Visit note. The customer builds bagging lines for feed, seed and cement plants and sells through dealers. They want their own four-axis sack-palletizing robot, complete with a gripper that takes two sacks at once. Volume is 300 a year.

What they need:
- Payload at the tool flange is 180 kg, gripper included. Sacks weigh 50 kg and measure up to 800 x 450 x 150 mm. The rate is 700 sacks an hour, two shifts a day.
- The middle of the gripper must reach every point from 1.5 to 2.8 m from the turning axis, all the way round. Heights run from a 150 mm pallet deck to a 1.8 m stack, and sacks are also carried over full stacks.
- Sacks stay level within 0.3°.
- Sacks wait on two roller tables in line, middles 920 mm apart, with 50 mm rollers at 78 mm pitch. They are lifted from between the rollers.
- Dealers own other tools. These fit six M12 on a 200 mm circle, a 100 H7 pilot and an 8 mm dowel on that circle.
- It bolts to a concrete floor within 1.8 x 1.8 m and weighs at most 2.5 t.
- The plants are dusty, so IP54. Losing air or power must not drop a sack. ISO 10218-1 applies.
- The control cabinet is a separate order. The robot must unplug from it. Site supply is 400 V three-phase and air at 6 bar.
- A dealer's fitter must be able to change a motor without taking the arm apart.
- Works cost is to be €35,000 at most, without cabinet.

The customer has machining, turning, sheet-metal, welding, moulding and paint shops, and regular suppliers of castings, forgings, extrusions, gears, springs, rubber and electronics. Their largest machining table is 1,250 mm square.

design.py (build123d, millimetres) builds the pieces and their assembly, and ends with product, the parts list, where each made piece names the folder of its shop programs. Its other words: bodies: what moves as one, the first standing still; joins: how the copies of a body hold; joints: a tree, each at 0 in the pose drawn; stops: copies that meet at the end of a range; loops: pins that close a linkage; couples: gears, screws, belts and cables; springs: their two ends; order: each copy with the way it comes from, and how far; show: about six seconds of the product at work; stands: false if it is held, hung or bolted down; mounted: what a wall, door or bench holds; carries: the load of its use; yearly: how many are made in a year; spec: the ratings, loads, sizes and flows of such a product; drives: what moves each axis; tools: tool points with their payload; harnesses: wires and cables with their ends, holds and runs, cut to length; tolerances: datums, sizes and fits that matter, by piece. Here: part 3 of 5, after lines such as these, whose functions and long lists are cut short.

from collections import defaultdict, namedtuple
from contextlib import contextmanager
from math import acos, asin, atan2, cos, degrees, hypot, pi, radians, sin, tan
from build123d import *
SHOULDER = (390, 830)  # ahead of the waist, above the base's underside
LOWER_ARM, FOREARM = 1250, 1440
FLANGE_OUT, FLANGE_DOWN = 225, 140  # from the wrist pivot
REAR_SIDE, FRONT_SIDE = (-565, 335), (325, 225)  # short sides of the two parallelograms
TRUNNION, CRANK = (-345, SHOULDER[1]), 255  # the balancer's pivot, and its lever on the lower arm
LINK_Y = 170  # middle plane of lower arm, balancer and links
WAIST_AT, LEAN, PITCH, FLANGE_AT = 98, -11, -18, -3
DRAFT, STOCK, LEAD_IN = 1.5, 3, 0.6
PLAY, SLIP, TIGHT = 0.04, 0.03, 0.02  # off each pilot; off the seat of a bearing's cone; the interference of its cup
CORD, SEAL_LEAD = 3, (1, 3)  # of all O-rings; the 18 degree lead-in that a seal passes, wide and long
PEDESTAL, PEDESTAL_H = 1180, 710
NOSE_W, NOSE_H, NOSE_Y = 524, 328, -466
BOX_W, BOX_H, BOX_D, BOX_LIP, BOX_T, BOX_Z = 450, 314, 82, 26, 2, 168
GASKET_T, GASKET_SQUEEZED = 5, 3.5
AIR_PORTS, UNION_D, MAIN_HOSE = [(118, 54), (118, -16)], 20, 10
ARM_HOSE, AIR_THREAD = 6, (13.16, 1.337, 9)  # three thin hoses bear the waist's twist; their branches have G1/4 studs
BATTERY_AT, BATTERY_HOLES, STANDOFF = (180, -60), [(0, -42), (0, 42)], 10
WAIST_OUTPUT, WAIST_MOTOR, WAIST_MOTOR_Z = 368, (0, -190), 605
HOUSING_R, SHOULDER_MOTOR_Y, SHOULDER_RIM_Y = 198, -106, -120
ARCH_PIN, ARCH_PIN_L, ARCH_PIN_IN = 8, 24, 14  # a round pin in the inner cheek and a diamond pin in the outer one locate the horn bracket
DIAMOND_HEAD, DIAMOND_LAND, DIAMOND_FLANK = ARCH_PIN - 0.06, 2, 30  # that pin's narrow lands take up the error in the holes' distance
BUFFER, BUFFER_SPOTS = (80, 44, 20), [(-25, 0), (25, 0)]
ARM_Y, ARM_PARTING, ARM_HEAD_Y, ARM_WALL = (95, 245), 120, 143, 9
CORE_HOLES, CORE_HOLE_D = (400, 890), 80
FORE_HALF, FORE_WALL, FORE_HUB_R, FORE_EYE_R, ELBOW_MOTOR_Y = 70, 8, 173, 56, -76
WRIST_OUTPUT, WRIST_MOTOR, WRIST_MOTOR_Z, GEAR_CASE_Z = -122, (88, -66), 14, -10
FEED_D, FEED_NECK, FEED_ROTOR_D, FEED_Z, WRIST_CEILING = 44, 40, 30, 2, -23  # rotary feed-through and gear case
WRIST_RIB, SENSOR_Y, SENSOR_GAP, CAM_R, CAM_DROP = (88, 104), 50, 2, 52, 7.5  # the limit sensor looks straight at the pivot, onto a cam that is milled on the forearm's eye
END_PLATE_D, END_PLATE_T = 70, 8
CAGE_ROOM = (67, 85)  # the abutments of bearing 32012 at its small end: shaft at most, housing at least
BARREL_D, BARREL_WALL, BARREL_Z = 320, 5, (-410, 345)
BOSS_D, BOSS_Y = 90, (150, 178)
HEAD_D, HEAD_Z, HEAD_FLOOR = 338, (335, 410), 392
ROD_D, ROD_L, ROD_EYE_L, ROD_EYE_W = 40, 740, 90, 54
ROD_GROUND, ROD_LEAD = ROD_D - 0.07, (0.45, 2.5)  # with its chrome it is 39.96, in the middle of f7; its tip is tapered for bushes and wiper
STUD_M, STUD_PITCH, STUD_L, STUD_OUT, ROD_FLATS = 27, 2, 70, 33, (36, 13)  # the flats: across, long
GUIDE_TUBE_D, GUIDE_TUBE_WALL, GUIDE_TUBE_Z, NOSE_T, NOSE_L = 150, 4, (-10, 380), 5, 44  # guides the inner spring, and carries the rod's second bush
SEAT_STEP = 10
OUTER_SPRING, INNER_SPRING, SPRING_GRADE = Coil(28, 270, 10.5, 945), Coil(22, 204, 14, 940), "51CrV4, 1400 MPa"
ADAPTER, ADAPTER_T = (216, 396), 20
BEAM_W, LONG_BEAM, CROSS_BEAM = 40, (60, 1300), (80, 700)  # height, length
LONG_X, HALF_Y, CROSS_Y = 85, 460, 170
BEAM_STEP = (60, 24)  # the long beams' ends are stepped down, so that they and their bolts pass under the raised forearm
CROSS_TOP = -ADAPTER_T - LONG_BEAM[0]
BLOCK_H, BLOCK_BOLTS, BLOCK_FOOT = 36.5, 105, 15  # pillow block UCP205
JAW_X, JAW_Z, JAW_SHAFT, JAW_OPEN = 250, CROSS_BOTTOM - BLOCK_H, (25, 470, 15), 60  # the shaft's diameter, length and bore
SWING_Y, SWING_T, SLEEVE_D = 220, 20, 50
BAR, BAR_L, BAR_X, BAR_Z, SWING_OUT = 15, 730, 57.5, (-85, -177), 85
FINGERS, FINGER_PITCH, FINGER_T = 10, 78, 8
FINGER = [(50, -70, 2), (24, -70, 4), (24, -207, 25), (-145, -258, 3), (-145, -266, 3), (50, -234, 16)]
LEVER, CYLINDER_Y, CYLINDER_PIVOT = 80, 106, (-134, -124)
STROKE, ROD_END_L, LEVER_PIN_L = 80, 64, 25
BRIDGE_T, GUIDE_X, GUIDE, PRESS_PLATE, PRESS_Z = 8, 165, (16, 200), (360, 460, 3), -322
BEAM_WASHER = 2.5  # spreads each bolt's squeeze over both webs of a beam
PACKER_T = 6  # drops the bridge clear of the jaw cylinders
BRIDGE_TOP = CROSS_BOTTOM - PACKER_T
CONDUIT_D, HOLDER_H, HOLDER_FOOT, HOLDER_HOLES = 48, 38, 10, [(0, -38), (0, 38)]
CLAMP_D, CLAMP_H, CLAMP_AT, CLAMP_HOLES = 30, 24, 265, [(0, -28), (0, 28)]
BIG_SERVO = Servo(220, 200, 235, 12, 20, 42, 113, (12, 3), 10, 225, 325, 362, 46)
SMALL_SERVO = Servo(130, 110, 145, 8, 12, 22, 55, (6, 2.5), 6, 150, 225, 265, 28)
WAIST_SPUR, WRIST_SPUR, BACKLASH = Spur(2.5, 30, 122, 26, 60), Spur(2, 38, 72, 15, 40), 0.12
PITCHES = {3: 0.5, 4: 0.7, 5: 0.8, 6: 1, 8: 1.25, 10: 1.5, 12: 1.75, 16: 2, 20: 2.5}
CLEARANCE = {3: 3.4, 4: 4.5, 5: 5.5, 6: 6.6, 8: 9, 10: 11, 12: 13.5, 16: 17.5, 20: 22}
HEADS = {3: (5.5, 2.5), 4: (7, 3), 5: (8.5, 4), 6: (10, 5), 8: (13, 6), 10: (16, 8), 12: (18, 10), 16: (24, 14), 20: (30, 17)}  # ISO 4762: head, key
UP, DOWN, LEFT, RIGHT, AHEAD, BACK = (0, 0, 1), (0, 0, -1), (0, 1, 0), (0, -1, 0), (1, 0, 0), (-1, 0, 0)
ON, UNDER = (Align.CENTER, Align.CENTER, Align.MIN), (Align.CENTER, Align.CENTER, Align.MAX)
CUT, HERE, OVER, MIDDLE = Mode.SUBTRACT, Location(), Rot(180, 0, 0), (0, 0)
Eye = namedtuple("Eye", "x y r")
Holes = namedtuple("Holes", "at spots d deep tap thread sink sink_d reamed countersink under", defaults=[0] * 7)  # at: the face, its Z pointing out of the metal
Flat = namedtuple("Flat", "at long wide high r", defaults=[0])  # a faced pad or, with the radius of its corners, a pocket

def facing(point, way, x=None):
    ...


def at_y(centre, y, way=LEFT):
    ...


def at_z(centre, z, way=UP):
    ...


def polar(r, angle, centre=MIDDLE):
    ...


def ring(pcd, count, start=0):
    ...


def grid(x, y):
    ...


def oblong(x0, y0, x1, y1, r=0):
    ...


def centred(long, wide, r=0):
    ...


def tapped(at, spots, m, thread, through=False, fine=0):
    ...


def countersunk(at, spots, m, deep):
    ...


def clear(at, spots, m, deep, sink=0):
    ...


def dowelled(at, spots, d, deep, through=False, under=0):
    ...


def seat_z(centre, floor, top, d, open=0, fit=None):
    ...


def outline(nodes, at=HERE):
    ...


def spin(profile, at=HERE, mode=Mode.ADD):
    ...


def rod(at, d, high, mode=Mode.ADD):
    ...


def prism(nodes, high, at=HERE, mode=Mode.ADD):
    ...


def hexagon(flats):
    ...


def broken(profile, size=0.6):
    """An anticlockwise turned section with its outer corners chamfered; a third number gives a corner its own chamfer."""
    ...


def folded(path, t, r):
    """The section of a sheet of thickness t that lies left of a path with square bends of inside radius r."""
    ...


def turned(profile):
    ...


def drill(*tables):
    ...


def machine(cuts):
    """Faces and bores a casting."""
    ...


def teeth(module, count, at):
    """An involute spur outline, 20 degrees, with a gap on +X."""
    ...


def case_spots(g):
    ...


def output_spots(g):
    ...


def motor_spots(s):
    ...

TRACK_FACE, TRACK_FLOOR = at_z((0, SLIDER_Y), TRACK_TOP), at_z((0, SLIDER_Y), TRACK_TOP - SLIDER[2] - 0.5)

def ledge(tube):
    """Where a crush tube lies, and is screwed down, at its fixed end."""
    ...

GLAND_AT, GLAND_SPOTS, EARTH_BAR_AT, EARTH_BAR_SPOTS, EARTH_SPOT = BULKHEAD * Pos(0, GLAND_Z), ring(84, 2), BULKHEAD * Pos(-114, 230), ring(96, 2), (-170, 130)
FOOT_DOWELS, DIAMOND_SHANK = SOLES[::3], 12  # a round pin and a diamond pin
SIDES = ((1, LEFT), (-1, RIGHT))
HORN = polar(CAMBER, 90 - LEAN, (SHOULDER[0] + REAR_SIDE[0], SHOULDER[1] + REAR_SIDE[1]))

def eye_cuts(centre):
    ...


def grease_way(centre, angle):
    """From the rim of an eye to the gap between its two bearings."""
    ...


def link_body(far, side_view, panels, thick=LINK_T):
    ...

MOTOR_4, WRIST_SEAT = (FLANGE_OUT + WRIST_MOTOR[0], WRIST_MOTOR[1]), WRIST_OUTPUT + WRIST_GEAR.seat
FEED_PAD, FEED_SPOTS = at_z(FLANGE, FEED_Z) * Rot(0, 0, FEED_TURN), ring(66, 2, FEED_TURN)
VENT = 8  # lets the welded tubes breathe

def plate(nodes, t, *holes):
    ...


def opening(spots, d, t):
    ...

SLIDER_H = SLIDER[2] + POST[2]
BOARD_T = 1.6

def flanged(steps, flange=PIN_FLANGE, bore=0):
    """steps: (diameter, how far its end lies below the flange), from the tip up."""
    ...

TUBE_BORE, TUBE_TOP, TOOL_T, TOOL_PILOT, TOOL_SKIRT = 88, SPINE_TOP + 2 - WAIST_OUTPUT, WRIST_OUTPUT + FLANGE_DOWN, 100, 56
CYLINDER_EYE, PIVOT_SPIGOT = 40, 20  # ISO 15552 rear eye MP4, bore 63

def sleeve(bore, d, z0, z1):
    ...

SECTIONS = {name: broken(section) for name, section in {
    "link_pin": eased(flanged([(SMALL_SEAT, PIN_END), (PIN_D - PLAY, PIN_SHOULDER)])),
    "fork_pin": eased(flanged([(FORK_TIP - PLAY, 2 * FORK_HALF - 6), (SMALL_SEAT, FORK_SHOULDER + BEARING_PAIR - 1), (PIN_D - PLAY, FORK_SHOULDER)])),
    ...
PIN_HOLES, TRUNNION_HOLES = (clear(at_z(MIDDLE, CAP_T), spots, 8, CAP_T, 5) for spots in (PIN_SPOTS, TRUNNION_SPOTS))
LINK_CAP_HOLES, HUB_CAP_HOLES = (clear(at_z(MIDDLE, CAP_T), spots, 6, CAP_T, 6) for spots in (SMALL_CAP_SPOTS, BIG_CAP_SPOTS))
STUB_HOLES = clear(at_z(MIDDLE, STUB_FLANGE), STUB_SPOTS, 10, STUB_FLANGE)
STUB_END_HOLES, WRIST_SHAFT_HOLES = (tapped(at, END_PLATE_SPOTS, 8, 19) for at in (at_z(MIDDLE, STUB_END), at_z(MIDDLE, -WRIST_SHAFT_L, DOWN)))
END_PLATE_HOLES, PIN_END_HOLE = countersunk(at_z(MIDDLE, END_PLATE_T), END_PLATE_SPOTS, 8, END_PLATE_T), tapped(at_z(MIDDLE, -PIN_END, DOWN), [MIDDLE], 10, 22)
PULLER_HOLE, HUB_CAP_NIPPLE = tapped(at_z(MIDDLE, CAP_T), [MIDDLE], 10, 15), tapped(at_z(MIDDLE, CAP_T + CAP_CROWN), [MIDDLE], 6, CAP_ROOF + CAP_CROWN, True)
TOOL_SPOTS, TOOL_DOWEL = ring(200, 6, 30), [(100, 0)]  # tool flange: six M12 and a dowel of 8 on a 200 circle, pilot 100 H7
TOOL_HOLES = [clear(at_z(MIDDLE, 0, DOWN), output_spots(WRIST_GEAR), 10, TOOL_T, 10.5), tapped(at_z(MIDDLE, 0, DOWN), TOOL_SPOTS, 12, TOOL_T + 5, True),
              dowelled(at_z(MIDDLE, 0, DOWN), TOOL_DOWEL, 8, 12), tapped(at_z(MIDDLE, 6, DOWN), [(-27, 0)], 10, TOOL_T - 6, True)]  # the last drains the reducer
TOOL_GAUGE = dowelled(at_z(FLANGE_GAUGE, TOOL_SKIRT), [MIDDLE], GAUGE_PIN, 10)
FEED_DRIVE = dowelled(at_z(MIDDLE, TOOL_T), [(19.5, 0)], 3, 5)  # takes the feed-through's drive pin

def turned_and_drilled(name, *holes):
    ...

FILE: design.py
def make_fork_sleeve():
    return turned_and_drilled("fork_sleeve", PIN_HOLES)


def make_trunnion():
    return turned_and_drilled("trunnion", TRUNNION_HOLES, PULLER_HOLE)


def make_link_cap():
    return turned_and_drilled("link_cap", LINK_CAP_HOLES)


def make_hub_cap():
    return turned_and_drilled("hub_cap", HUB_CAP_HOLES, HUB_CAP_NIPPLE)


def make_elbow_stub():
    return turned_and_drilled("elbow_stub", STUB_HOLES, STUB_END_HOLES)


def make_tool_flange():
    return turned_and_drilled("tool_flange", *TOOL_HOLES, FEED_DRIVE, TOOL_GAUGE)


def make_wrist_shaft():
    return turned_and_drilled("wrist_shaft", WRIST_SHAFT_HOLES)


def end_disc(d):
    with BuildPart() as disc:
        Cylinder(d / 2, END_PLATE_T, align=ON)
        drill(END_PLATE_HOLES)
    return disc.part


def make_end_plate():
    return end_disc(END_PLATE_D)


def make_wrist_end_plate():
    return end_disc(CAGE_ROOM[0])


def make_wrist_spacer():
    return turned(SECTIONS["wrist_spacer"])


def make_cable_tube():
    return turned(SECTIONS["cable_tube"])


BUSH_SEAT = seat_z(MIDDLE, BOSS_Y[0] - 0.5, BOSS_Y[1], 55, 50, "bore")


def make_trunnion_boss():
    with BuildPart() as piece:
        spin(SECTIONS["trunnion_boss"])
        machine([BUSH_SEAT])
    return piece.part


def make_spring_seat():
    return turned(SECTIONS["spring_seat"])


def make_cylinder_pivot():
    return turned(SECTIONS["cylinder_pivot"])


def make_guide_bush():
    return turned(SECTIONS["guide_bush"])


def keyway_top(servo):
    return servo.shaft / 2 + servo.key[1] + 0.3  # DIN 6885


def keyway(servo, long):
    prism(oblong(0, -servo.key[0] / 2, keyway_top(servo), servo.key[0] / 2), long, mode=CUT)


def pinion(name, servo, spur):
    with BuildPart() as gear:
        spin(SECTIONS[name])
        extrude(teeth(spur.module, spur.pinion, HERE), servo.reach + 3, mode=Mode.INTERSECT)
        keyway(servo, servo.reach + 3)
    return gear.part


def make_waist_pinion():
    return pinion("waist_pinion", BIG_SERVO, WAIST_SPUR)


def make_wrist_pinion():
    return pinion("wrist_pinion", SMALL_SERVO, WRIST_SPUR)


# ======================================================================== Balancer
BARREL_BORE = BARREL_D - 2 * BARREL_WALL
BARREL_HOLES = [Holes(at_y(MIDDLE, s * BARREL_D / 2, way), [MIDDLE], BOSS_D, 14) for s, way in SIDES]
RIM_D, RIM_BORE, RIM_T, LID_T, LID_SPOTS = BARREL_BORE - 0.3, 278, 10, 8, ring(294, 12, 15)
RIM_HOLES, LID_HOLES = tapped(at_z(MIDDLE, RIM_T), LID_SPOTS, 8, RIM_T, True), countersunk(at_z(MIDDLE, LID_T), LID_SPOTS, 8, LID_T)
LIFTING_LUG, LUG_T = [(-26, 0), (26, 0), Eye(0, 22, 20)], 10
LUG_HOLE = opening([LIFTING_LUG[-1][:2]], 20, LUG_T)
HEAD_HUB, HEAD_RECESS = 320, 372
BARREL_HEAD_CUTS = [seat_z(MIDDLE, BARREL_Z[1], HEAD_Z[0], BARREL_D + 0.5, 306, "bore"), seat_z(MIDDLE, HEAD_RECESS - 6, HEAD_HUB, 44, 36, "bore"),
                    seat_z(MIDDLE, HEAD_RECESS - 7, HEAD_RECESS, 52, 36, "bore")]


def make_barrel():
    with BuildPart() as barrel:
        spin(sleeve(BARREL_BORE, BARREL_D, *BARREL_Z))
        drill(*BARREL_HOLES)
    return barrel.part


def barrel_head_body():
    low, high = HEAD_Z
    return turned([(19.5, HEAD_HUB), (44, HEAD_HUB, 3), (66, GUIDE_TUBE_Z[1], 3), (76.5, GUIDE_TUBE_Z[1]), (77, HEAD_FLOOR, 2), (138, HEAD_FLOOR, 2), (140, HEAD_FLOOR - 8, 3), (153, HEAD_FLOOR - 8, 5),  # hub and step centre the springs
                   (156, low), (HEAD_D / 2, low), (HEAD_D / 2 - 2, high, 16), (47, high, 4), (45, HEAD_RECESS, 4), (19.5, HEAD_RECESS), (18.5, low)])


def make_barrel_head():
    with BuildPart() as head:
        add(barrel_head_body())
        machine(BARREL_HEAD_CUTS)
    return head.part


NOSE_SEAT = seat_z(MIDDLE, NOSE_L - NOSE_T + 0.5, -NOSE_T, 44, 40, "bore")


def make_guide_tube():
    return turned(sleeve(GUIDE_TUBE_D - 2 * GUIDE_TUBE_WALL, GUIDE_TUBE_D, *GUIDE_TUBE_Z))


def make_guide_nose():
    with BuildPart() as nose:
        spin(SECTIONS["guide_nose"])
        machine([NOSE_SEAT])
    return nose.part


def make_barrel_rim():
    with BuildPart() as rim:
        spin(sleeve(RIM_BORE, RIM_D, 0, RIM_T))
        drill(RIM_HOLES)
    return rim.part


def make_barrel_lid():
    with BuildPart() as lid:
        spin(sleeve(VENT, BARREL_D, 0, LID_T))
        drill(LID_HOLES)
    return lid.part


def make_lifting_lug():
    return plate(LIFTING_LUG, LUG_T, LUG_HOLE)


def make_outer_spring():
    return make_ring(OUTER_SPRING.outer - 2 * OUTER_SPRING.wire, OUTER_SPRING.outer, OUTER_FITTED)


def make_inner_spring():
    return make_ring(INNER_SPRING.outer - 2 * INNER_SPRING.wire, INNER_SPRING.outer, INNER_FITTED)


# The stud clamps the eye against the rod's end. Even with that preload lost, a full stroke would swing its stress by only 22 MPa each way.
ROD_HOLES = [tapped(at_z(MIDDLE, 0, DOWN), [MIDDLE], 20, 44), tapped(at_z(MIDDLE, ROD_L), [MIDDLE], STUD_M, STUD_L - STUD_OUT + 4, fine=STUD_PITCH)]
ROD_CUTS = [Flat(at_y(MIDDLE, s * ROD_FLATS[0] / 2, way), 60, 2 * ROD_FLATS[1], (ROD_D - ROD_FLATS[0]) / 2, 9) for s, way in SIDES]  # at the seat's end, which passes neither bush nor wiper
ROD_PROFILE = [(ROD_GROUND / 2, 0), (ROD_GROUND / 2, ROD_L - ROD_LEAD[1]), (ROD_GROUND / 2 - ROD_LEAD[0], ROD_L)]
ROD_EYE_CUTS = [*eye_cuts(MIDDLE), Flat(at_z(MIDDLE, -ROD_EYE_L, DOWN), 64, 60, STOCK)]
ROD_EYE_HOLES = [tapped(at_z(MIDDLE, -ROD_EYE_L, DOWN), [MIDDLE], STUD_M, STUD_OUT + 4, fine=STUD_PITCH),
                 tapped(at_y((0, 24 - ROD_EYE_L), ROD_EYE_W / 2), [MIDDLE], 6, (ROD_EYE_W - STUD_M) / 2 + 1, True), grease_way(MIDDLE, 170)]


def make_balancer_rod():
    with BuildPart() as bar:
        spin([(0, 0), *ROD_PROFILE, (0, ROD_L)])
        machine(ROD_CUTS)
        drill(*ROD_HOLES)
    return bar.part


def rod_eye_body():
    half, foot = ROD_EYE_W / 2, -ROD_EYE_L - STOCK
    return link_body(MIDDLE, [(-half, foot, 6), (half, foot, 6), Eye(0, 0, 40)], [], ROD_EYE_W)


def make_rod_eye():
    with BuildPart() as eye:
        add(rod_eye_body())
        machine(ROD_EYE_CUTS)
        drill(*ROD_EYE_HOLES)
    return eye.part


# ======================================================================== Gripper
ADAPTER_OUTLINE = oblong(-ADAPTER[0] / 2, -ADAPTER[1] / 2, ADAPTER[0] / 2, ADAPTER[1] / 2, 12)
ADAPTER_SPOTS, ADAPTER_BORE, ADAPTER_PILOT, ADAPTER_SPIGOT = grid(2 * LONG_X, 250) + grid(2 * LONG_X, 350), 80, TOOL_PILOT - 0.14, 4
ADAPTER_HOLES = [clear(at_z(MIDDLE, ADAPTER_T), TOOL_SPOTS, 12, ADAPTER_T, 12.5), tapped(at_z(MIDDLE, ADAPTER_T), ADAPTER_SPOTS, 10, ADAPTER_T, True),
                 dowelled(at_z(MIDDLE, 0, DOWN), TOOL_DOWEL, 8, ADAPTER_T, True)]
BRIDGE_BOLTS = 60
BRIDGE_SPOTS = grid(BRIDGE_BOLTS, 2 * CROSS_Y)
PACKER, PACKER_HOLES = oblong(-50, -BEAM_W / 2, 50, BEAM_W / 2, 8), clear(at_z(MIDDLE, PACKER_T), ring(BRIDGE_BOLTS, 2), 10, PACKER_T)
BRIDGE = [(s * x, s * y, r) for s in (1, -1) for x, y, r in ((-50, -190, 8), (50, -190, 8), (50, -30, 30), (GUIDE_X + 25, -30, 12), (GUIDE_X + 25, 30, 12), (50, 30, 30))]
PRESS_SPOTS, GUIDE_SPOTS = grid(46.5, 46.5), [(-GUIDE_X, 0), (GUIDE_X, 0)]  # ISO 21287, bore 50
BRIDGE_HOLES = [clear(at_z(MIDDLE, BRIDGE_T), BRIDGE_SPOTS, 10, BRIDGE_T), clear(at_z(MIDDLE, BRIDGE_T), PRESS_SPOTS, 8, BRIDGE_T), opening([MIDDLE], 24, BRIDGE_T),
                dowelled(at_z(MIDDLE, BRIDGE_T), GUIDE_SPOTS, 22, BRIDGE_T, True)]
PRESS_OUTLINE = oblong(-PRESS_PLATE[0] / 2, -PRESS_PLATE[1] / 2, PRESS_PLATE[0] / 2, PRESS_PLATE[1] / 2, 40)
PRESS_HOLES = [clear(at_z(MIDDLE, PRESS_PLATE[2]), spots, m, PRESS_PLATE[2]) for spots, m in ((GUIDE_SPOTS, 8), ([MIDDLE], 10))]
GUIDE_HOLE = tapped(at_z(MIDDLE, 0, DOWN), [MIDDLE], 8, 18)
BAR_HOLES = tapped(at_z(MIDDLE, BAR / 2), [(0, -SWING_Y), (0, SWING_Y)], 8, BAR, True)
# The beams lie along Y with their top faces on z = 0.
LONG_HOLES = clear(HERE, [(0, s * y) for s in (-1, 1) for y in (125, 175, HALF_Y - CROSS_Y, HALF_Y + CROSS_Y)], 10, LONG_BEAM[0])
LONG_STEPS = [Flat(at_z((0, s * (LONG_BEAM[1] / 2 + 6 - BEAM_STEP[0] / 2)), -BEAM_STEP[1]), BEAM_W + 24, BEAM_STEP[0] + 12, BEAM_STEP[1], 9) for s in (-1, 1)]
CROSS_HOLES = [clear(HERE, [(0, s * y) for s in (-1, 1) for y in (BRIDGE_BOLTS / 2, LONG_X, JAW_X - BLOCK_BOLTS / 2, JAW_X + BLOCK_BOLTS / 2)], 10, CROSS_BEAM[0]),
               dowelled(facing((BEAM_W / 2, CYLINDER_PIVOT[0], CYLINDER_PIVOT[1] - CROSS_TOP), AHEAD), [MIDDLE], PIVOT_SPIGOT, BEAM_W, True)]
SWING_ARM = [Eye(0, 0, 44), (BAR_X + BAR / 2, -56, 14), (BAR_X + BAR / 2, -192, 3), (SWING_OUT, -192, 8), (SWING_OUT, -42, 60)]
SWING_HOLES = clear(facing((SWING_OUT, 0, SWING_T / 2), AHEAD), [(z, 0) for z in BAR_Z], 8, 20)
JAW_LEVER, LEVER_HOLE = [Eye(0, 0, 50), Eye(LEVER, 0, 16)], tapped(at_z(MIDDLE, SWING_T), [(LEVER, 0)], 12, SWING_T, True)
SLEEVE_SEAT = seat_z(MIDDLE, -0.5, SWING_T, SLEEVE_D, 46, "bore")


def beam_section(high):
    """An extruded profile with two 8 mm T-slots in each side, and two straight webs that take the bolts' squeeze: its outline, then its chambers."""
    w, web, side = BEAM_W / 2, 9, []
    for z in (14 - high, -14):
        side += [(w, z - 4), (w - 3, z - 4), (w - 3, z - 10), (web, z - 10), (web, z + 10), (w - 3, z + 10), (w - 3, z + 4), (w, z + 4)]
    side = [(w - 1.5, -high), (w, 1.5 - high), *side, (w, -1.5), (w - 1.5, 0)]
    chambers = [oblong(3 - web, 4 - high, web - 3, -4), *[oblong(x, 26 - high, x + w - 3 - web, -26) for x in (3 - w, web)]]
    return [side + [(-x, z) for x, z in reversed(side)], *chambers]


def beam(size, *holes):
    with BuildPart() as piece:
        for k, nodes in enumerate(beam_section(size[0])):
            extrude(outline(nodes, Plane.XZ.location), size[1] / 2, both=True, mode=CUT if k else Mode.ADD)
        drill(*holes)
    return piece.part


def make_long_beam():
    with BuildPart() as piece:
        add(beam(LONG_BEAM, LONG_HOLES))
        machine(LONG_STEPS)
    return piece.part


def make_cross_beam():
    return beam(CROSS_BEAM, *CROSS_HOLES)


def make_adapter_plate():
    with BuildPart() as adapter:
        prism(ADAPTER_OUTLINE, ADAPTER_T)
        spin(broken(sleeve(0, ADAPTER_PILOT, -ADAPTER_SPIGOT, 1)))
        drill(Holes(at_z(MIDDLE, ADAPTER_T), [MIDDLE], ADAPTER_BORE, ADAPTER_T + ADAPTER_SPIGOT), *ADAPTER_HOLES)
    return adapter.part


def make_bridge_plate():
    return plate(BRIDGE, BRIDGE_T, *BRIDGE_HOLES)


def make_bridge_packer():
    return plate(PACKER, PACKER_T, PACKER_HOLES)


def make_press_plate():
    return plate(PRESS_OUTLINE, PRESS_PLATE[2], *PRESS_HOLES)


def make_guide_rod():
    with BuildPart() as guide:
        Cylinder(GUIDE[0] / 2, GUIDE[1], align=ON)
        drill(GUIDE_HOLE)
    return guide.part


def make_jaw_shaft():
    with BuildPart() as shaft:
        Cylinder(JAW_SHAFT[0] / 2, JAW_SHAFT[1])
        Hole(JAW_SHAFT[2] / 2)
    return shaft.part


def make_finger_bar():
    with BuildPart() as bar:
        Box(BAR, BAR_L, BAR)
        drill(BAR_HOLES)
    return bar.part


def make_finger():
    return plate(FINGER, FINGER_T)


def make_swing_arm():
    with BuildPart() as arm:
        prism(SWING_ARM, SWING_T)
        machine([SLEEVE_SEAT])
        drill(SWING_HOLES)
    return arm.part


def make_jaw_lever():
    with BuildPart() as lever:
        prism(JAW_LEVER, SWING_T)
        machine([SLEEVE_SEAT])
        drill(LEVER_HOLE)
    return lever.part


# ======================================================================== Bought parts
def make_cap_screw(m, long):
    head, key = HEADS[m]
    with BuildPart() as screw:
        spin(broken([(0, -long), (m / 2, -long, min(0.6, m / 10)), (m / 2, 0), (head / 2, 0, 0), (head / 2, m, m / 10), (0, m)]))
        prism(hexagon(key), m, at_z(MIDDLE, 0.45 * m), CUT)
    return screw.part


def make_button_screw(m, long):
    head, high, key = {5: (9.5, 2.75, 3), 6: (10.5, 3.3, 4), 8: (14, 4.4, 5), 10: (17.5, 5.5, 6)}[m]
    with BuildPart() as screw:
        spin([(0, -long), (m / 2, -long), (m / 2, 0), (head / 2, 0), (head / 2, high, 0.8 * high), (0, high)])
        prism(hexagon(key), high, at_z(MIDDLE, 0.4 * high), CUT)
    return screw.part


def make_sunk_screw(m, long):
    with BuildPart() as screw:
        spin([(0, -long), (m / 2, -long), (m / 2, -0.62 * m), (1.12 * m, 0), (0, 0)])
        prism(hexagon(0.6 * m), m, at_z(MIDDLE, -0.4 * m), CUT)
    return screw.part


def make_nut(m, flats, high, collar=0):
    """collar: the height of a lock nut's nylon insert."""
    with BuildPart() as nut:
        prism(hexagon(flats), high)
        if collar:
            spin([(0, high), (0.47 * flats, high), (0.47 * flats, high + collar, collar / 3), (0, high + collar)])
        rod(HERE, m, high + collar, CUT)
    return nut.part


def make_sunk_washer():
    return turned([(5.5, 0), (26, 0), (26, 6), (11.2, 6), (5.5, 0.3)])


def make_ring(bore, d, high):
    return turned(sleeve(bore, d, 0, high))


def make_stud(m, long):
    return turned(broken(sleeve(0, m, -long, 0)))


def make_seal(bore, d, wide):
    """A rotary shaft seal, its air side on z = 0."""
    r, room = bore / 2, (d - bore) / 2
    shape = [(0.2, 0), (0.93, 0), (1, 0.1), (1, 0.9), (0.93, 1), (0.74, 1), (0.74, 0.28), (0.3, 0.28), (0.36, 0.88), (0.2, 0.95), (0, 0.75), (0, 0.68), (0.18, 0.28)]
    return turned([(r + a * room, b * wide) for a, b in shape])


def make_o_ring(inside):
    with BuildPart() as o_ring:
        Torus((inside + CORD) / 2, CORD / 2)
    return o_ring.part


def ring_groove(d, z):
    """In a round of diameter d: squeezes an O-ring that is stretched to d - 5 by a fifth."""
    return sleeve(d - 1.6 * CORD, d + 2, z - 2, z + 2)


def make_grease_plug():
    with BuildPart() as plug:
        spin([(0, -8), (5, -8), (5, 0), (7, 0), (7, 3), (0, 3)])
        prism(hexagon(5), 5, at_z(MIDDLE, -2), CUT)
    return plug.part


def make_grease_nipple():
    with BuildPart() as nipple:
        rod(at_z(MIDDLE, -6), 6, 6)
        prism(hexagon(7), 3)
        spin([(0, 1), (2.5, 3), (0, 3)], mode=CUT)
    return nipple.part


BUFFER_HOLES = clear(at_z(MIDDLE, BUFFER[2]), BUFFER_SPOTS, 6, BUFFER[2], 14)


def make_buffer():
    return plate(centred(*BUFFER[:2], 6), BUFFER[2], BUFFER_HOLES)


SENSOR_L, SENSOR_IN = 70, WRIST_RIB[1] - CAM_R - SENSOR_GAP


def make_limit_sensor():
    """Its face looks along -Z; its lock nut, which bears on z = 0, is drawn with it."""
    with BuildPart() as sensor:
        spin(broken(sleeve(0, 12, -SENSOR_IN, SENSOR_L - SENSOR_IN)))
        prism(hexagon(17), 4)
    return sensor.part


def make_core_plug():
    r = CORE_HOLE_D / 2
    return turned([(0, 0), (r - 2, 0), (r - 2, -14), (r - 1, -14), (r + 0.6, -ARM_WALL - 1), (r, -ARM_WALL - 0.5), (r, 0), (r + 2, 0), (r + 2, 2, 1.5), (0, 2)])


def make_ball_ring(b, outer):
    """The balls are drawn as part of the inner ring."""
    race = b.outside - (b.outside - b.bore) / 3
    return turned(broken(sleeve(race, b.outside, 0, b.wide) if outer else sleeve(b.bore, race - 0.08, 0, b.wide), 0.3))


def taper_apex(b):
    reach = (b.bore + b.outside) / 4 / sin(radians(b.lean))
    return reach, 0.47 * b.wide - reach * cos(radians(b.lean))


def make_bearing_cup(b):
    """The outer ring of a taper roller bearing, its back on z = 0."""
    race = lambda z: 0.04 + (z - taper_apex(b)[1]) * tan(radians(b.angle))
    return turned([(race(0), 0), (b.outside / 2, 0, 1), (b.outside / 2, b.cup), (race(b.cup), b.cup)])


def make_bearing_cone(b):
    (reach, apex), half, long = taper_apex(b), radians(b.angle - b.lean), 0.66 * b.wide
    race = lambda z: 0.2 + (z - apex) * tan(radians(b.lean) - half)
    low, high = 0.13 * b.wide, 0.86 * b.wide
    with BuildPart() as cone:
        spin([(b.bore / 2, 0), (race(low) + 0.8, 0), (race(low) + 0.8, low), (race(low), low), (race(high), high), (race(high) + 2.3, high), (race(high) + 2.3, b.wide), (b.bore / 2, b.wide, 1)])
        with Locations(*[Rot(0, 0, 360 * (k + 0.5) / b.rollers) * Pos(0, 0, apex) * Rot(0, b.lean, 0) * Pos(0, 0, reach) for k in range(b.rollers)]):
            Cone((reach - long / 2) * tan(half), (reach + long / 2) * tan(half), long)
    return cone.part


# Servo motors: the flange's face on z = 0, the shaft toward +Z, the sockets on +X.
def servo_sockets(s):
    return [facing((s.square / 2 + 16, 0, -z), AHEAD) for z in (s.stator + s.socket / 2 + 6, s.brake - 18)]


def servo_outline(s, less=0):
    a, notch = s.square / 2 - less, s.pcd / 2 * cos(pi / 4) - s.screw - 4
    corner = [(a, notch - 8, 3), (notch + 8, notch - 2, 4), (notch - 2, notch + 8, 4), (notch - 8, a, 3)]
    return [(*polar(hypot(x, y), degrees(atan2(y, x)) + 90 * k), r) for k in range(4) for x, y, r in corner]


def make_servo_case(s):
    a, bearing = s.square / 2, s.shaft + 4
    with BuildPart() as case:
        prism(servo_outline(s, 1), s.stator - s.flange, at_z(MIDDLE, -s.stator))
        with Locations(*[Rot(0, 0, 90 * k) * Pos(a, y * a, -s.stator) for k in range(4) for y in (-0.3, 0, 0.3)]):
            Box(8, a / 8, s.stator - s.flange, align=ON, mode=CUT)
        prism(oblong(-a, -a, a, a, 0.2 * a), s.flange, at_z(MIDDLE, -s.flange))
        spin(broken(sleeve(0, s.spigot - PLAY, -1, 4)))
        spin([(0, -s.stator), (bearing, -s.stator), (bearing, s.flange - s.stator), (0.72 * a, s.flange - s.stator), (0.72 * a, -s.flange - 4), (bearing, -s.flange - 4), (bearing, -4),
              (s.shaft / 2 + 4.3, -4), (s.shaft / 2 + 4.3, 4), (0, 4)], mode=CUT)
        drill(clear(HERE, motor_spots(s), s.screw, s.flange))
    return case.part


def make_servo_stator(s):
    bore, back, z0, z1 = 0.22 * s.square, 0.36 * s.square, s.flange + 4 - s.stator, -s.flange - 8
    return turned([(bore + 3, z0, 5), (back - 3, z0, 5), (back - 3, z0 + 20), (back, z0 + 20), (back, z1 - 20), (back - 3, z1 - 20), (back - 3, z1, 5), (bore + 3, z1, 5),
                   (bore + 3, z1 - 20), (bore, z1 - 20), (bore, z0 + 20), (bore + 3, z0 + 20)])


def make_servo_rotor(s):
    journal, magnets, z0, z1 = s.shaft / 2 + 3.97, 0.22 * s.square - 0.7, s.flange + 24 - s.stator, -s.flange - 28
    with BuildPart() as rotor:
        spin([(0, 12 - s.length), (5, 12 - s.length), (5, 10 - s.brake), (journal, 10 - s.brake), (journal, -s.stator - 28), (magnets + 8, -s.stator - 28), (magnets + 8, -s.stator - 20),
              (journal, -s.stator - 20), (journal, s.flange + 0.1 - s.stator), (journal + 4, s.flange + 0.1 - s.stator), (journal + 4, z0), (magnets, z0), (magnets, z1), (journal + 4, z1),
              (journal + 4, -s.flange - 4.1), (journal, -s.flange - 4.1), (journal, 8), (s.shaft / 2 - 0.01, 8), (s.shaft / 2 - 0.01, s.reach - 1), (s.shaft / 2 - 1, s.reach), (0, s.reach)])
        prism(oblong(s.shaft / 2 - 4, -s.key[0] / 2, s.shaft / 2 + s.key[1], s.key[0] / 2), s.reach - 20, at_z(MIDDLE, 15))
        rod(at_z(MIDDLE, s.reach, DOWN), s.tip, 3 * s.tip, CUT)
    return rotor.part


def make_servo_bearing(s):
    return make_ring(s.shaft + 8, 2 * s.shaft + 8, s.flange)


def make_servo_brake(s):
    with BuildPart() as brake:
        prism(servo_outline(s), s.brake - s.stator, at_z(MIDDLE, -s.brake))
        chamfer(brake.faces().sort_by(Axis.Z)[0].edges(), 2)
        for socket, d in zip(servo_sockets(s), (s.socket, 21)):
            rod(socket * OVER, d, 18)
        rod(at_z(MIDDLE, -s.brake), s.shaft + 10, s.brake, CUT)
        rod(at_z(MIDDLE, -s.stator - 28.3), 0.44 * s.square + 20, 30, CUT)
    return brake.part


def make_servo_encoder(s):
    lid = at_z(MIDDLE, -s.length, DOWN)
    with BuildPart() as encoder:
        spin([(0, -s.length), (0.36 * s.square, -s.length, 8), (0.37 * s.square, -s.brake), (5.3, -s.brake), (5.3, 10 - s.length), (0, 10 - s.length)])
        for spots, d, key in (([MIDDLE], 0.14 * s.square, 6), (ring(0.34 * s.square, 2), 8.5, 4)):  # the plug over the shaft, and two screws
            rod([lid * Pos(*spot) for spot in spots], d, 3)
            for spot in spots:
                prism(hexagon(key), 3, lid * Pos(*spot), CUT)
    return encoder.part


# Cycloidal reducers: the carrier's face on z = 0, the body toward -Z; cranks, discs and pins are part of the carrier
def main_bearings(g):
    return [-0.5 * g.length, -0.92 * g.length]


def main_bearing_section(g, z=0, play=0):
    wide = g.length / 8
    return sleeve(g.output - wide / 2 - 2 * play, g.output + wide / 2, z - play, z + wide + play)


def gear_bearing_section(g, play=0):
    return sleeve(g.bore - 6 - 2 * play, g.bore + 18, -0.8 * g.length - play, -0.65 * g.length + play)


def make_reducer_case(g):
    rear, flange = g.pilot / 2 - 6, g.flange / 2
    with BuildPart() as case:
        spin(broken([(g.output / 2 + 0.3, -g.length, 0), (rear, -g.length), (rear, -g.seat - 12), ((g.pilot - PLAY) / 2, -g.seat - 12), ((g.pilot - PLAY) / 2, -g.seat), (flange, -g.seat),
                     (flange, -g.front), (g.pilot / 2, -g.front), (g.pilot / 2, -11), (g.output / 2 + 0.3, -11, 0)]))
        for section in (ring_groove(g.pilot, -g.seat - 6), *[main_bearing_section(g, z) for z in main_bearings(g)]):
            spin(section, mode=CUT)
        drill(clear(at_z(MIDDLE, -g.front), case_spots(g), g.screw, g.seat - g.front))
    return case.part

def make_reducer_carrier(g, hollow=False):
    with BuildPart() as carrier:
        spin(broken(sleeve(g.bore, g.output - PLAY, -g.length, 0)))
        for z in main_bearings(g):
            spin(main_bearing_section(g, z, 0.04), mode=CUT)
        spin(sleeve(g.face_ring - 1, g.face_ring + 7, -0.8 * CORD, 1), mode=CUT)
        if hollow:
            spin(gear_bearing_section(g), mode=CUT)
        rod([at_z(spot, 0, DOWN) for spot in output_spots(g)], g.out_screw, 2 * g.out_screw, CUT)
    return carrier.part


def make_main_bearing(g):
    return turned(main_bearing_section(g))


def make_gear_bearing(g):
    return turned(gear_bearing_section(g))


INPUT_END = BIG_SERVO.reach + 44


def make_input_gear():
    """Comes with its reducer; drawn in the motor's frame."""
    with BuildPart() as gear:
        spin(broken([(BIG_SERVO.shaft / 2, 8), (30, 8), (30, BIG_SERVO.reach + 14, 2), (5.5, BIG_SERVO.reach + 14, 0), (5.5, BIG_SERVO.reach + 2), (BIG_SERVO.shaft / 2, BIG_SERVO.reach + 2)]))
        extrude(teeth(2, 16, at_z(MIDDLE, BIG_SERVO.reach + 14)), 30)
        rod(HERE, CLEARANCE[BIG_SERVO.tip], INPUT_END, CUT)
        keyway(BIG_SERVO, BIG_SERVO.reach)
    return gear.part


def make_centre_gear(g, spur, bore, teeth_at, b, journal_at):
    """Comes with a hollow reducer; drawn in its frame, the teeth from teeth_at and the upper bearing from journal_at behind the output face."""
    with BuildPart() as gear:
        extrude(teeth(spur.module, spur.wheel, at_z(MIDDLE, -teeth_at - spur.wide + 1)), spur.wide - 2)
        rod(at_z(MIDDLE, -teeth_at - 2), g.bore - 0.1, teeth_at + 2 - g.length / 2)
        rod(at_z(MIDDLE, -teeth_at - 2), g.bore + 12, teeth_at + 1.9 - g.length)
        rod(at_z(MIDDLE, 0.1 - journal_at), b.bore + b.wide / 2, journal_at - teeth_at - 2)
        spin(broken(sleeve(0, b.bore - SLIP, -journal_at - b.wide, -teeth_at - 2), 1))
        rod(at_z(MIDDLE, 0, DOWN), bore, 2 * teeth_at, CUT)
        spin(gear_bearing_section(g, 0.04), mode=CUT)
    return gear.part


FEED_TOP, FEED_LOW, FEED_TIP, FEED_RINGS = 36, -102, -70, (-7, 12)
FEED_PORT = at_z((-8, 11), FEED_TOP)


def make_feed_through_stator():
    """Its flange on z = 0."""
    with BuildPart() as stator:
        spin([(FEED_ROTOR_D / 2 + 0.05, FEED_LOW), (FEED_NECK / 2, FEED_LOW), (FEED_NECK / 2, -18), (FEED_D / 2 - 0.03, -14), (FEED_D / 2 - 0.03, FEED_TOP, 2), (0, FEED_TOP), (0, -29.9), (FEED_ROTOR_D / 2 + 0.05, -29.9)])
        prism([Eye(*FEED_SPOTS[0], 8), Eye(*FEED_SPOTS[1], 8)], 6)
        spin(ring_groove(FEED_D, FEED_RINGS[0]), mode=CUT)
        rod(FEED_PORT * OVER, AIR_THREAD[0], AIR_THREAD[2] + 3, CUT)
        drill(clear(at_z(MIDDLE, 6), FEED_SPOTS, 5, 6))
    return stator.part


def make_feed_through_rotor():
    """In the tool flange's frame. Its leads leave by its tip, and its air fittings are screwed in once it is through the flange."""
    r, low, high = FEED_ROTOR_D / 2, FEED_TIP, FLANGE_DOWN + FEED_Z - 30
    with BuildPart() as rotor:
        spin(broken([(0, low), (r - 0.07, low), (r - 0.07, TOOL_T), (r + 6.5, TOOL_T), (r + 6.5, TOOL_T + 6), (r, TOOL_T + 6), (r, high), (0, high)]))
        spin(ring_groove(FEED_ROTOR_D, FEED_RINGS[1]), mode=CUT)
        rod(FEED_DRIVE.at * at_z(FEED_DRIVE.spots[0], 0, DOWN), 2.9, 4)
    return rotor.part


def make_clamp(bore, high, holes):  # it opens to take the cables; its two halves are drawn as one
    ear = holes[1][1]
    with BuildPart() as clamp:
        prism(oblong(-17, -ear - 8, 17, ear + 8, 6), HOLDER_FOOT)
        prism([(-bore / 2, 2), (bore / 2, 2), Eye(0, high, bore / 2 + 6)], 34, facing((-17, 0, 0), AHEAD))
        rod(facing((-17, 0, high), AHEAD), bore, 34, CUT)
        drill(clear(at_z(MIDDLE, HOLDER_FOOT), holes, 6, HOLDER_FOOT))
    return clamp.part


ENTRY_T, ENTRY_L, EARTH_BAR, EARTH_WAYS, EARTH_PITCH = 8, 30, (112, 12, 8), 7, 12
TOOTHED_T, NUT_M6 = 0.7, 5.2
EARTH_LUG_Z = BOX_T + TOOTHED_T + NUT_M6


def make_cable_gland():  # split like the clamps
    with BuildPart() as gland:
        prism([Eye(*GLAND_SPOTS[0], 11), Eye(0, 0, 36), Eye(*GLAND_SPOTS[1], 11), Eye(0, 0, 36)], ENTRY_T)
        spin([(0, 0), (25, 0), (25, ENTRY_L, 4), (0, ENTRY_L)])
        drill(opening([MIDDLE], CLAMP_D, ENTRY_L), opening(GLAND_SPOTS, CLEARANCE[6], ENTRY_T))
    return gland.part


def make_earth_bar():
    with BuildPart() as bar:
        Box(*EARTH_BAR, align=ON)
        rod([at_z((EARTH_PITCH * (k - (EARTH_WAYS - 1) / 2), 0), EARTH_BAR[2]) for k in range(EARTH_WAYS)], 7, 4)
        drill(opening(EARTH_BAR_SPOTS, CLEARANCE[6], EARTH_BAR[2]))
    return bar.part


def make_standoff():
    return turned([(0, 0), (2.1, 0), (2.1, STANDOFF), (1.5, STANDOFF), (1.5, 2), (0, 2)])


SOCKET_H, HOOD_H, GLAND_L, INSERT = 28, 66, 36, 14


def make_socket(long):
    with BuildPart() as socket:
        prism(oblong(-21.5, -long / 2 - 10, 21.5, long / 2 + 10, 4), 4)
        prism(oblong(-21.5, -long / 2, 21.5, long / 2, 4), SOCKET_H)
        prism(oblong(-17, -long / 2 + 6, 17, long / 2 - 6, 2), INSERT, at_z(MIDDLE, -INSERT))
        prism(oblong(-17, -long / 2 + 6, 17, long / 2 - 6, 2), 18, at_z(MIDDLE, SOCKET_H - 18), CUT)
        drill(clear(at_z(MIDDLE, 4), grid(32, long + 10), 4, 4))
    return socket.part


def make_plug(long, gland):
    with BuildPart() as plug:
        prism(oblong(-21.5, -long / 2, 21.5, long / 2, 7), HOOD_H, at_z(MIDDLE, SOCKET_H))
        fillet(plug.faces().sort_by(Axis.Z)[-1].edges(), 6)
        prism(oblong(-17, -long / 2 + 6, 17, long / 2 - 6, 2), 17, at_z(MIDDLE, SOCKET_H - 17))
        ends = [(Rot(0, 0, turn), 21.5, long / 2) for turn in (0, 180)]
        for at, half, out in ends if long > 60 else [(Rot(0, 0, -90), long / 2, 21.5)]:  # latch levers: one at each end, or one along the side
            prism(folded([(half + 1.5, out - 20), (half + 1.5, out + 12), (-half - 1.5, out + 12), (-half - 1.5, out - 20)], 1.5, 3), 18, at * Pos(0, 0, SOCKET_H - 10))
        entry = at_y((0, SOCKET_H + 34), -long / 2, RIGHT)
        prism(hexagon(gland - 4), 8, entry)
        spin([(0, 8), (gland / 2 - 2.5, 8), (gland / 2 - 2.5, GLAND_L, 8), (0, GLAND_L)], entry)
    return plug.part


UNION_MOUTH, UNION_PORT = facing((24, 0, 20), AHEAD), at_z(MIDDLE, -22, DOWN)
BRANCH_L, BRANCH_SPOTS = 26, ring(12, 3)


def make_air_union():
    with BuildPart() as union:
        spin([(0, -22), (UNION_D / 2, -22), (UNION_D / 2, 31, 2), (0, 31)])
        prism(hexagon(24), 8)
        rod(UNION_MOUTH * OVER, 17, 24)
        rod(UNION_MOUTH * OVER, MAIN_HOSE - 3, 24, CUT)
        rod(UNION_PORT * OVER, MAIN_HOSE - 2, 47, CUT)
        rod(UNION_PORT * OVER, AIR_THREAD[0], AIR_THREAD[2] + 3, CUT)
    return union.part


def make_air_branch():
    with BuildPart() as branch:
        spin(broken(flanged([(AIR_THREAD[0], AIR_THREAD[2])], (23, BRANCH_L))))
        prism(hexagon(21), 60, at_z(MIDDLE, -20), Mode.INTERSECT)
        rod(at_z(MIDDLE, -AIR_THREAD[2]), MAIN_HOSE - 2, AIR_THREAD[2] + 4, CUT)
        rod(at_z(MIDDLE, 3), 17, 5, CUT)
        rod([at_z(spot, 7) for spot in BRANCH_SPOTS], ARM_HOSE - 2, BRANCH_L, CUT)
    return branch.part


def make_battery():
    with BuildPart() as pack:
        prism(oblong(-8, -48, 8, 48, 4), BOARD_T)
        prism(oblong(-17, -34, 17, 34, 5), 20)
        drill(opening(BATTERY_HOLES, 3.2, BOARD_T))
    return pack.part


def make_pillow_block():
    """UCP205: its foot on z = 0, the shaft along Y."""
    with BuildPart() as housing:
        prism(oblong(-70, -19, 70, 19, 11), BLOCK_FOOT)
        prism([(-38, 7), (38, 7), Eye(0, BLOCK_H, 34.5)], 23, at_y(MIDDLE, 11.5, RIGHT))
        rod(at_y((0, BLOCK_H), -20), 33.8, 40, CUT)
        rod([at_y((0, BLOCK_H), s * 8.5, way) for s, way in SIDES], 50, 12, CUT)
        drill(opening(ring(BLOCK_BOLTS, 2), 12, BLOCK_FOOT))
    return housing.part


GRUBS = [Rot(0, 0, angle) * facing((JAW_SHAFT[0] / 2 + 6, 0, 14.8), AHEAD) for angle in (-60, 60)]


def make_pillow_block_ring():
    with BuildPart() as inner:
        spin(broken(sleeve(JAW_SHAFT[0], 33.7, -14.3, 19.8)))
        rod([grub * OVER for grub in GRUBS], 6, 8, CUT)
    return inner.part


def make_set_screw():
    with BuildPart() as screw:
        spin(broken([(0, -6), (3, -6), (3, 0, 0), (0, 0)]))
        prism(hexagon(3), 3, at_z(MIDDLE, -2.4), CUT)
    return screw.part


def make_dowel(d, long):
    return turned(broken(sleeve(0, d, 0, long)))


def make_diamond_pin():
    """Its head stands on z = 0, and bears along Y only."""
    with BuildPart() as pin:
        spin(broken(flanged([(DIAMOND_SHANK + TIGHT, DIAMOND_SHANK)], (16, 20))))
        for turn in (0, 180):
            prism([(1.5, 9), (6.5, 0), (1.5, -9), (10, -9), (10, 9)], 21, Rot(0, 0, turn), CUT)
    return pin.part


def make_diamond_dowel():
    """Its shank stands on z = 0 and is tight, so that it can't turn; its head bears along X only."""
    d, r, slope = ARCH_PIN + TIGHT, DIAMOND_HEAD / 2, tan(radians(DIAMOND_FLANK))
    ridge = DIAMOND_LAND / 2 + slope * r * cos(asin(DIAMOND_LAND / DIAMOND_HEAD))
    with BuildPart() as pin:
        spin(broken([(0, 0), (d / 2, 0), (d / 2, ARCH_PIN_IN, 0), (r, ARCH_PIN_IN), (r, ARCH_PIN_L), (0, ARCH_PIN_L)]))
        for turn in (0, 180):
            prism([(-d, ridge - slope * d), (0, ridge), (d, ridge - slope * d), (d, d), (-d, d)], ARCH_PIN_L, Rot(0, 0, turn) * at_z(MIDDLE, ARCH_PIN_IN), CUT)
    return pin.part


def make_expanding_sleeve():
    with BuildPart() as locking:
        spin(broken(sleeve(JAW_SHAFT[0], SLEEVE_D, 0, SWING_T)))
        rod([at_z(spot, SWING_T) for spot in ring(38, 8)], 9, 6)
        for spot in ring(38, 8):
            prism(hexagon(5), 4, at_z(spot, SWING_T + 2), CUT)
    return locking.part


# Jaw cylinder, ISO 15552, 63 x 80: along Z from its rear eye, whose pin lies along Y.
CYLINDER_Z, CYLINDER_CAP, CYLINDER_HALF, CYLINDER_BORE, ROD_OUT = (32, 233), 32, 37.5, 63, 37
ROD_THREAD, ROD_NUT = CYLINDER_Z[1] + ROD_OUT + STROKE, 8
CYLINDER_PORTS = [facing((0, -CYLINDER_HALF - 14, z), way) for z, way in ((CYLINDER_Z[0] - 7, DOWN), (CYLINDER_Z[1] + 7, UP))]
REED_LEAD = facing((-6, -CYLINDER_HALF - 2, 155), BACK)


def make_jaw_cylinder():
    (z0, z1), a = CYLINDER_Z, CYLINDER_HALF
    with BuildPart() as body:
        prism(oblong(2 - a, 2 - a, a - 2, a - 2, 12), z1 - z0, at_z(MIDDLE, z0))
        for z in (z0, z1 - CYLINDER_CAP):
            prism(oblong(-a, -a, a, a, 7), CYLINDER_CAP, at_z(MIDDLE, z))
            rod(at_y((0, z + CYLINDER_CAP / 2), -a, RIGHT), 17, 24)  # flow-control elbow
        rod([port * OVER for port in CYLINDER_PORTS], 14, 22)
        prism(oblong(-4, -14, 4, 14), 12, REED_LEAD * OVER)  # reed switch
        rod(at_z(MIDDLE, z1), 45, 27)
        prism([Eye(0, 0, 16), (22, z0), (-22, z0)], CYLINDER_EYE, at_y(MIDDLE, CYLINDER_EYE / 2, RIGHT))
        rod(at_y(MIDDLE, -a), 16, 2 * a, CUT)
        spin([(0, z0 + CYLINDER_CAP), (CYLINDER_BORE / 2, z0 + CYLINDER_CAP), (CYLINDER_BORE / 2, z1 - CYLINDER_CAP), (10.05, z1 - CYLINDER_CAP), (10.05, z1 + 27), (0, z1 + 27)], mode=CUT)
    return body.part


def make_jaw_piston():
    """Drawn run out."""
    low, high, r = CYLINDER_Z[0] + CYLINDER_CAP + STROKE + 0.5, CYLINDER_Z[1] - CYLINDER_CAP - 0.1, CYLINDER_BORE / 2 - 0.05
    return turned([(0, low), (r, low), (r, high), (10, high), (10, ROD_THREAD), (8, ROD_THREAD), (8, ROD_THREAD + 32), (0, ROD_THREAD + 32)])


def make_rod_end():
    """M16 x 1.5, female: its eye at the origin, the shank toward -Z."""
    with BuildPart() as end:
        spin([(8, -ROD_END_L), (12.5, -ROD_END_L), (12.5, -54), (10, -50), (10, -26), (7, -18), (0, -18), (0, -30), (8, -30)])
        spin([(8, -10.5), (10.5, -10.5), (12, -7.5), (21, -7.5), (21, 7.5), (12, 7.5), (10.5, 10.5), (8, 10.5)], at_y(MIDDLE, 0))
    return end.part


def make_shoulder_screw():
    """ISO 7379, 16 x 25, its shoulder's end on z = 0."""
    with BuildPart() as screw:
        spin([(0, -18), (6, -18), (6, 0), (7.98, 0), (7.98, LEVER_PIN_L), (12, LEVER_PIN_L), (12, LEVER_PIN_L + 11), (0, LEVER_PIN_L + 11)])
        prism(hexagon(8), 6, at_z(MIDDLE, LEVER_PIN_L + 5), CUT)
    return screw.part


# Press cylinder, ISO 21287, 50 x 80: standing on z = 0, its rod run out downward.
PRESS_H, PRESS_PORTS = 125, [at_z((s * 46, 0), 38) for s in (-1, 1)]


def make_press_cylinder():
    with BuildPart() as body:
        prism(oblong(-32, -32, 32, 32, 6), PRESS_H)
        rod([facing((s * 32, 0, 14), way) for s, way in ((1, AHEAD), (-1, BACK))], 16, 23)
        rod([port * OVER for port in PRESS_PORTS], 13, 24)
        spin([(0, 0), (8.05, 0), (8.05, 14), (25, 14), (25, PRESS_H - 14), (0, PRESS_H - 14)], mode=CUT)
        rod([at_z(spot, 0) for spot in PRESS_SPOTS], 8, 18, CUT)
    return body.part


PRESS_TIP = PRESS_Z - BRIDGE_TOP


def make_press_piston():
    top = PRESS_H - 14.1 - STROKE
    return turned([(0, PRESS_TIP + 18), (5, PRESS_TIP + 18), (5, PRESS_TIP), (8, PRESS_TIP), (8, 14.1), (24.95, 14.1), (24.95, top), (0, top)])


VALVE, VALVE_FOOT = (60, 84, 28), 5  # half sizes of the manifold, and how far it hangs below its foot
VALVE_PORTS = {(s, k): at_z((s * 30, 20 + 26 * k), VALVE_FOOT + 6) for s in (-1, 1) for k in range(3)}


def make_valve_block():
    x, y, low = VALVE
    with BuildPart() as block:
        prism(oblong(-LONG_X - 16, -22, LONG_X + 16, 22, 6), VALVE_FOOT)
        prism(oblong(-x, -y, x, y, 3), low + VALVE_FOOT, at_z(MIDDLE, -low))
        rod([port * OVER for port in VALVE_PORTS.values()], 13, 7)
        with Locations(*[(0, k * 24, -low) for k in (1, 2, 3)]):
            Box(2 * x - 10, 22, 20, align=UNDER)
            with Locations((x - 22, 0, 0)):
                Box(30, 18, 26, align=UNDER)
        drill(clear(at_z(MIDDLE, VALVE_FOOT), ring(2 * LONG_X, 2), 10, VALVE_FOOT))
    return block.part


# ======================================================================== Where the links stand
def point(frame, *xyz):
    return list((frame * Pos(*xyz)).position) if xyz else list(frame.position)


def heading(frame, way=UP):
    return list((frame * Pos(*way)).position - frame.position)


def in_plane(centre, angle=0, y=0):
    """A frame in the arm's plane, its X raised by angle."""
    return TURRET_AT * Pos(centre[0], y, centre[1]) * Rot(0, -angle, 0)


BASE_AT = Pos(0, 0, PEDESTAL_H)
TURRET_AT = BASE_AT * Rot(0, 0, 90 + WAIST_AT)
ELBOW_POINT = polar(LOWER_ARM, 90 - LEAN, SHOULDER)
ARM_AT, FORE_AT, PLATE_AT, WRIST_AT = in_plane(SHOULDER, 90 - LEAN), in_plane(ELBOW_POINT, PITCH), in_plane(ELBOW_POINT), in_plane(polar(FOREARM, PITCH, ELBOW_POINT))
REAR_LINK_AT, UPPER_LINK_AT = in_plane(HORN, 90 - LEAN, LINK_Y), PLATE_AT * Pos(FRONT_SIDE[0], LINK_Y, FRONT_SIDE[1]) * Rot(0, -PITCH, 0)
TOOL_AT = WRIST_AT * Pos(FLANGE_OUT, 0, -FLANGE_DOWN) * Rot(0, 0, FLANGE_AT)
PANEL_AT = BASE_AT * at_y((0, BOX_Z), NOSE_Y - GASKET_SQUEEZED - BOX_D, RIGHT)
BOX_AT = PANEL_AT * Rot(0, 180, 0)
SLIDER_AT = BASE_AT * TRACK_FLOOR * Pos(0, 0, SLIDER_H / 2 + 0.1)
SIDEWAYS = heading(TURRET_AT, LEFT)


def balancer_span(lean):
    return Vector(*polar(CRANK, 180 - lean, SHOULDER)) - Vector(*TRUNNION)


SPAN = balancer_span(LEAN).length
BARREL_AT = in_plane(TRUNNION, degrees(asin(balancer_span(LEAN).Y / SPAN)) - 90, LINK_Y)
SEAT_Z = SPAN - ROD_EYE_L - ROD_L - 2 * SEAT_STEP
OUTER_FITTED, INNER_FITTED = HEAD_FLOOR - SEAT_Z, HEAD_FLOOR - SEAT_Z - SEAT_STEP
MOTORS = {"waist": TURRET_AT * at_z(WAIST_MOTOR, WAIST_MOTOR_Z, DOWN), "shoulder": TURRET_AT * at_y(SHOULDER, SHOULDER_MOTOR_Y) * Rot(0, 0, 180),
          "elbow": FORE_AT * at_y(MIDDLE, ELBOW_MOTOR_Y), "flange": WRIST_AT * at_z(MOTOR_4, WRIST_MOTOR_Z, DOWN) * Rot(0, 0, 90)}
HALVES = [TOOL_AT * Rot(0, 0, turn) * Pos(0, HALF_Y, 0) for turn in (0, 180)]
JAWS = [half * Rot(0, 0, turn) for half in HALVES for turn in (0, 180)]
VALVE_AT = Pos(0, -CROSS_Y, -ADAPTER_T)
LEVER_PIN = polar(LEVER, 90 - JAW_OPEN / 2, (JAW_X, JAW_Z))
CYLINDER_SPAN = Vector(*LEVER_PIN) - Vector(*CYLINDER_PIVOT)
CYLINDER_AT = Pos(CYLINDER_PIVOT[0], CYLINDER_Y, CYLINDER_PIVOT[1]) * Rot(0, 90 - degrees(atan2(CYLINDER_SPAN.Y, CYLINDER_SPAN.X)), 0)

# ======================================================================== Order of assembly, which also places every copy
PLACES, BODIES, JOINS, STEPS, SCREWS, O_RINGS = defaultdict(list), defaultdict(list, frame=[]), [], [[]], {}, {}


def copy_of(piece, body, place):
    PLACES[piece].append(place)
    BODIES[body].append(f"{piece}-{len(PLACES[piece])}")
    return BODIES[body][-1]


def step(names, way, travel):
    STEPS[-1].append({"put": names, "from": list(way), "travel": travel})
    return names


def put(piece, body, place, way=UP, travel=60, **joins):
    """One copy, coming from way in its own frame; joins name the copies that it is pressed, welded or clamped to."""
    name = step([copy_of(piece, body, place)], heading(place, way), travel)[0]
    JOINS.extend([name, other, kind] for kind, others in joins.items() for other in others)
    return name


def put_each(piece, body, places, travel=40):
    return step([copy_of(piece, body, place) for place in places], heading(places[0]), travel)


def screws(body, face, spots, m, long, kind="Cap", travel=0):
    """kind: Cap, Button, Sunk, or Sprayed for the cap screws that are painted with the arm. All that have no lock nut go in with thread-locker."""
    piece = f"{kind} screw M{m}x{long}"
    SCREWS[piece] = (kind, m, long)
    return put_each(piece, body, [face * Pos(*spot) for spot in spots], travel or long + 5)


def screws_in(body, frame, holes, long, *more):
    return screws(body, frame * holes.at * Pos(0, 0, -holes.sink), holes.spots, max(m for m in PITCHES if m < holes.d), long, *more)


def dowels(piece, body, face, spots, deep, into):
    JOINS.extend([dowel, into, "press"] for dowel in put_each(piece, body, [face * Pos(*spot, -deep) for spot in spots]))


def beam_washers(face, spots):
    """Gives the face that the heads or nuts then bear on."""
    put_each("Large washer M10", "gripper", [face * Pos(*spot) for spot in spots], 25)
    return face * Pos(0, 0, BEAM_WASHER)


def through_bolts(heads, nuts, spots, long):
    screws("gripper", heads, spots, 10, long)
    put_each("Lock nut M10", "gripper", [nuts * Pos(*spot) for spot in spots], 24)


def fit_ports(piece, body, frame, *tables):
    for ports in tables:
        put_each(piece, body, [frame * ports.at * Pos(*spot) for spot in ports.spots], 15)


def buffer(body, face, way=UP):
    put("Buffer", body, face, way, 40)
    screws_in(body, face, BUFFER_HOLES, 16)


def crush_stop(piece, tube, body, face):
    put(piece, body, face, AHEAD)
    screws(body, face * ledge(tube) * Pos(0, 0, tube.wall), [MIDDLE], 5, 12)


def o_ring(inside, body, place, way, travel):
    O_RINGS[f"O-ring {inside}x{CORD}"] = inside
    put(f"O-ring {inside}x{CORD}", body, place, way, travel)


def ball_bearing(b, at, housing, housing_body, gear, gear_body):
    """It is pressed into its casting; the centre gear slides into it with a retaining compound."""
    outer, inner = step([copy_of(f"Bearing {b.size} outer ring", housing_body, at), copy_of(f"Bearing {b.size} inner ring", gear_body, at)], heading(at, DOWN), 160)
    JOINS.extend([[outer, housing, "press"], [inner, gear, "glue"]])


@contextmanager
def bench(name, way, travel):
    """What is put together aside, and then fitted as one."""
    STEPS.append([])
    yield
    steps = STEPS.pop()
    STEPS[-1].append({"group": name, "steps": steps})
    step(["@" + name], way, travel)


def reducer(name, g, case_body, case_at, out_body, out_at, travel, gear=None):
    with bench(f"{name} reducer".lower(), heading(case_at), travel):
        step([copy_of(f"{name} reducer case", case_body, case_at), copy_of(f"{name} reducer carrier", out_body, out_at),
              *[copy_of(f"{name} main bearing", case_body, case_at * Pos(0, 0, z)) for z in main_bearings(g)],
              *([copy_of(f"{name} centre gear", *gear), copy_of(f"{name} gear bearing", out_body, out_at)] if gear else [])], heading(case_at), travel)
        o_ring(g.pilot_ring, case_body, case_at * Pos(0, 0, -g.seat - 6), DOWN, g.length)
        o_ring(g.face_ring, out_body, out_at * Pos(0, 0, -0.4 * CORD), UP, 10)


def servo(axis, size, s, body, gear, end, tip_screw, turn=0):
    """A motor gets its keyed gear and end screw, and goes onto its spigot with liquid gasket on the flange."""
    at, rotor = MOTORS[axis], f"{axis} rotor"
    with bench(f"{axis} motor", heading(at, DOWN), end + 30):
        step([*[copy_of(f"{size} servo {part}", body, at) for part in ("case", "stator", "brake", "encoder")], copy_of(f"{size} servo rotor", rotor, at * Rot(0, 0, turn)),
              *[copy_of(f"{size} servo bearing", body, at * Pos(0, 0, z)) for z in (-s.flange - 4, -s.stator)]], heading(at, DOWN), 60)
        put(gear, rotor, at * Rot(0, 0, turn), UP, s.reach + 5)
        if "pinion" in gear:
            put(f"{size} end washer", rotor, at * Pos(0, 0, s.reach + 2))
        screws(rotor, at * Pos(0, 0, end), [MIDDLE], s.tip, tip_screw, "Sunk" if axis == "waist" else "Cap")
    screws(body, at * at_z(MIDDLE, -s.flange, DOWN), motor_spots(s), s.screw, 35 if s is BIG_SERVO else 25)


def taper(size, at, housing, housing_body, pin_body, way=UP):
    """The cup is a light press fit. The cone slides onto its pin, and is clamped along the axis."""
    cup, _ = step([copy_of(f"Bearing {size} cup", housing_body, at), copy_of(f"Bearing {size} cone", pin_body, at)], heading(at, way), 70)
    JOINS.append([cup, housing, "press"])
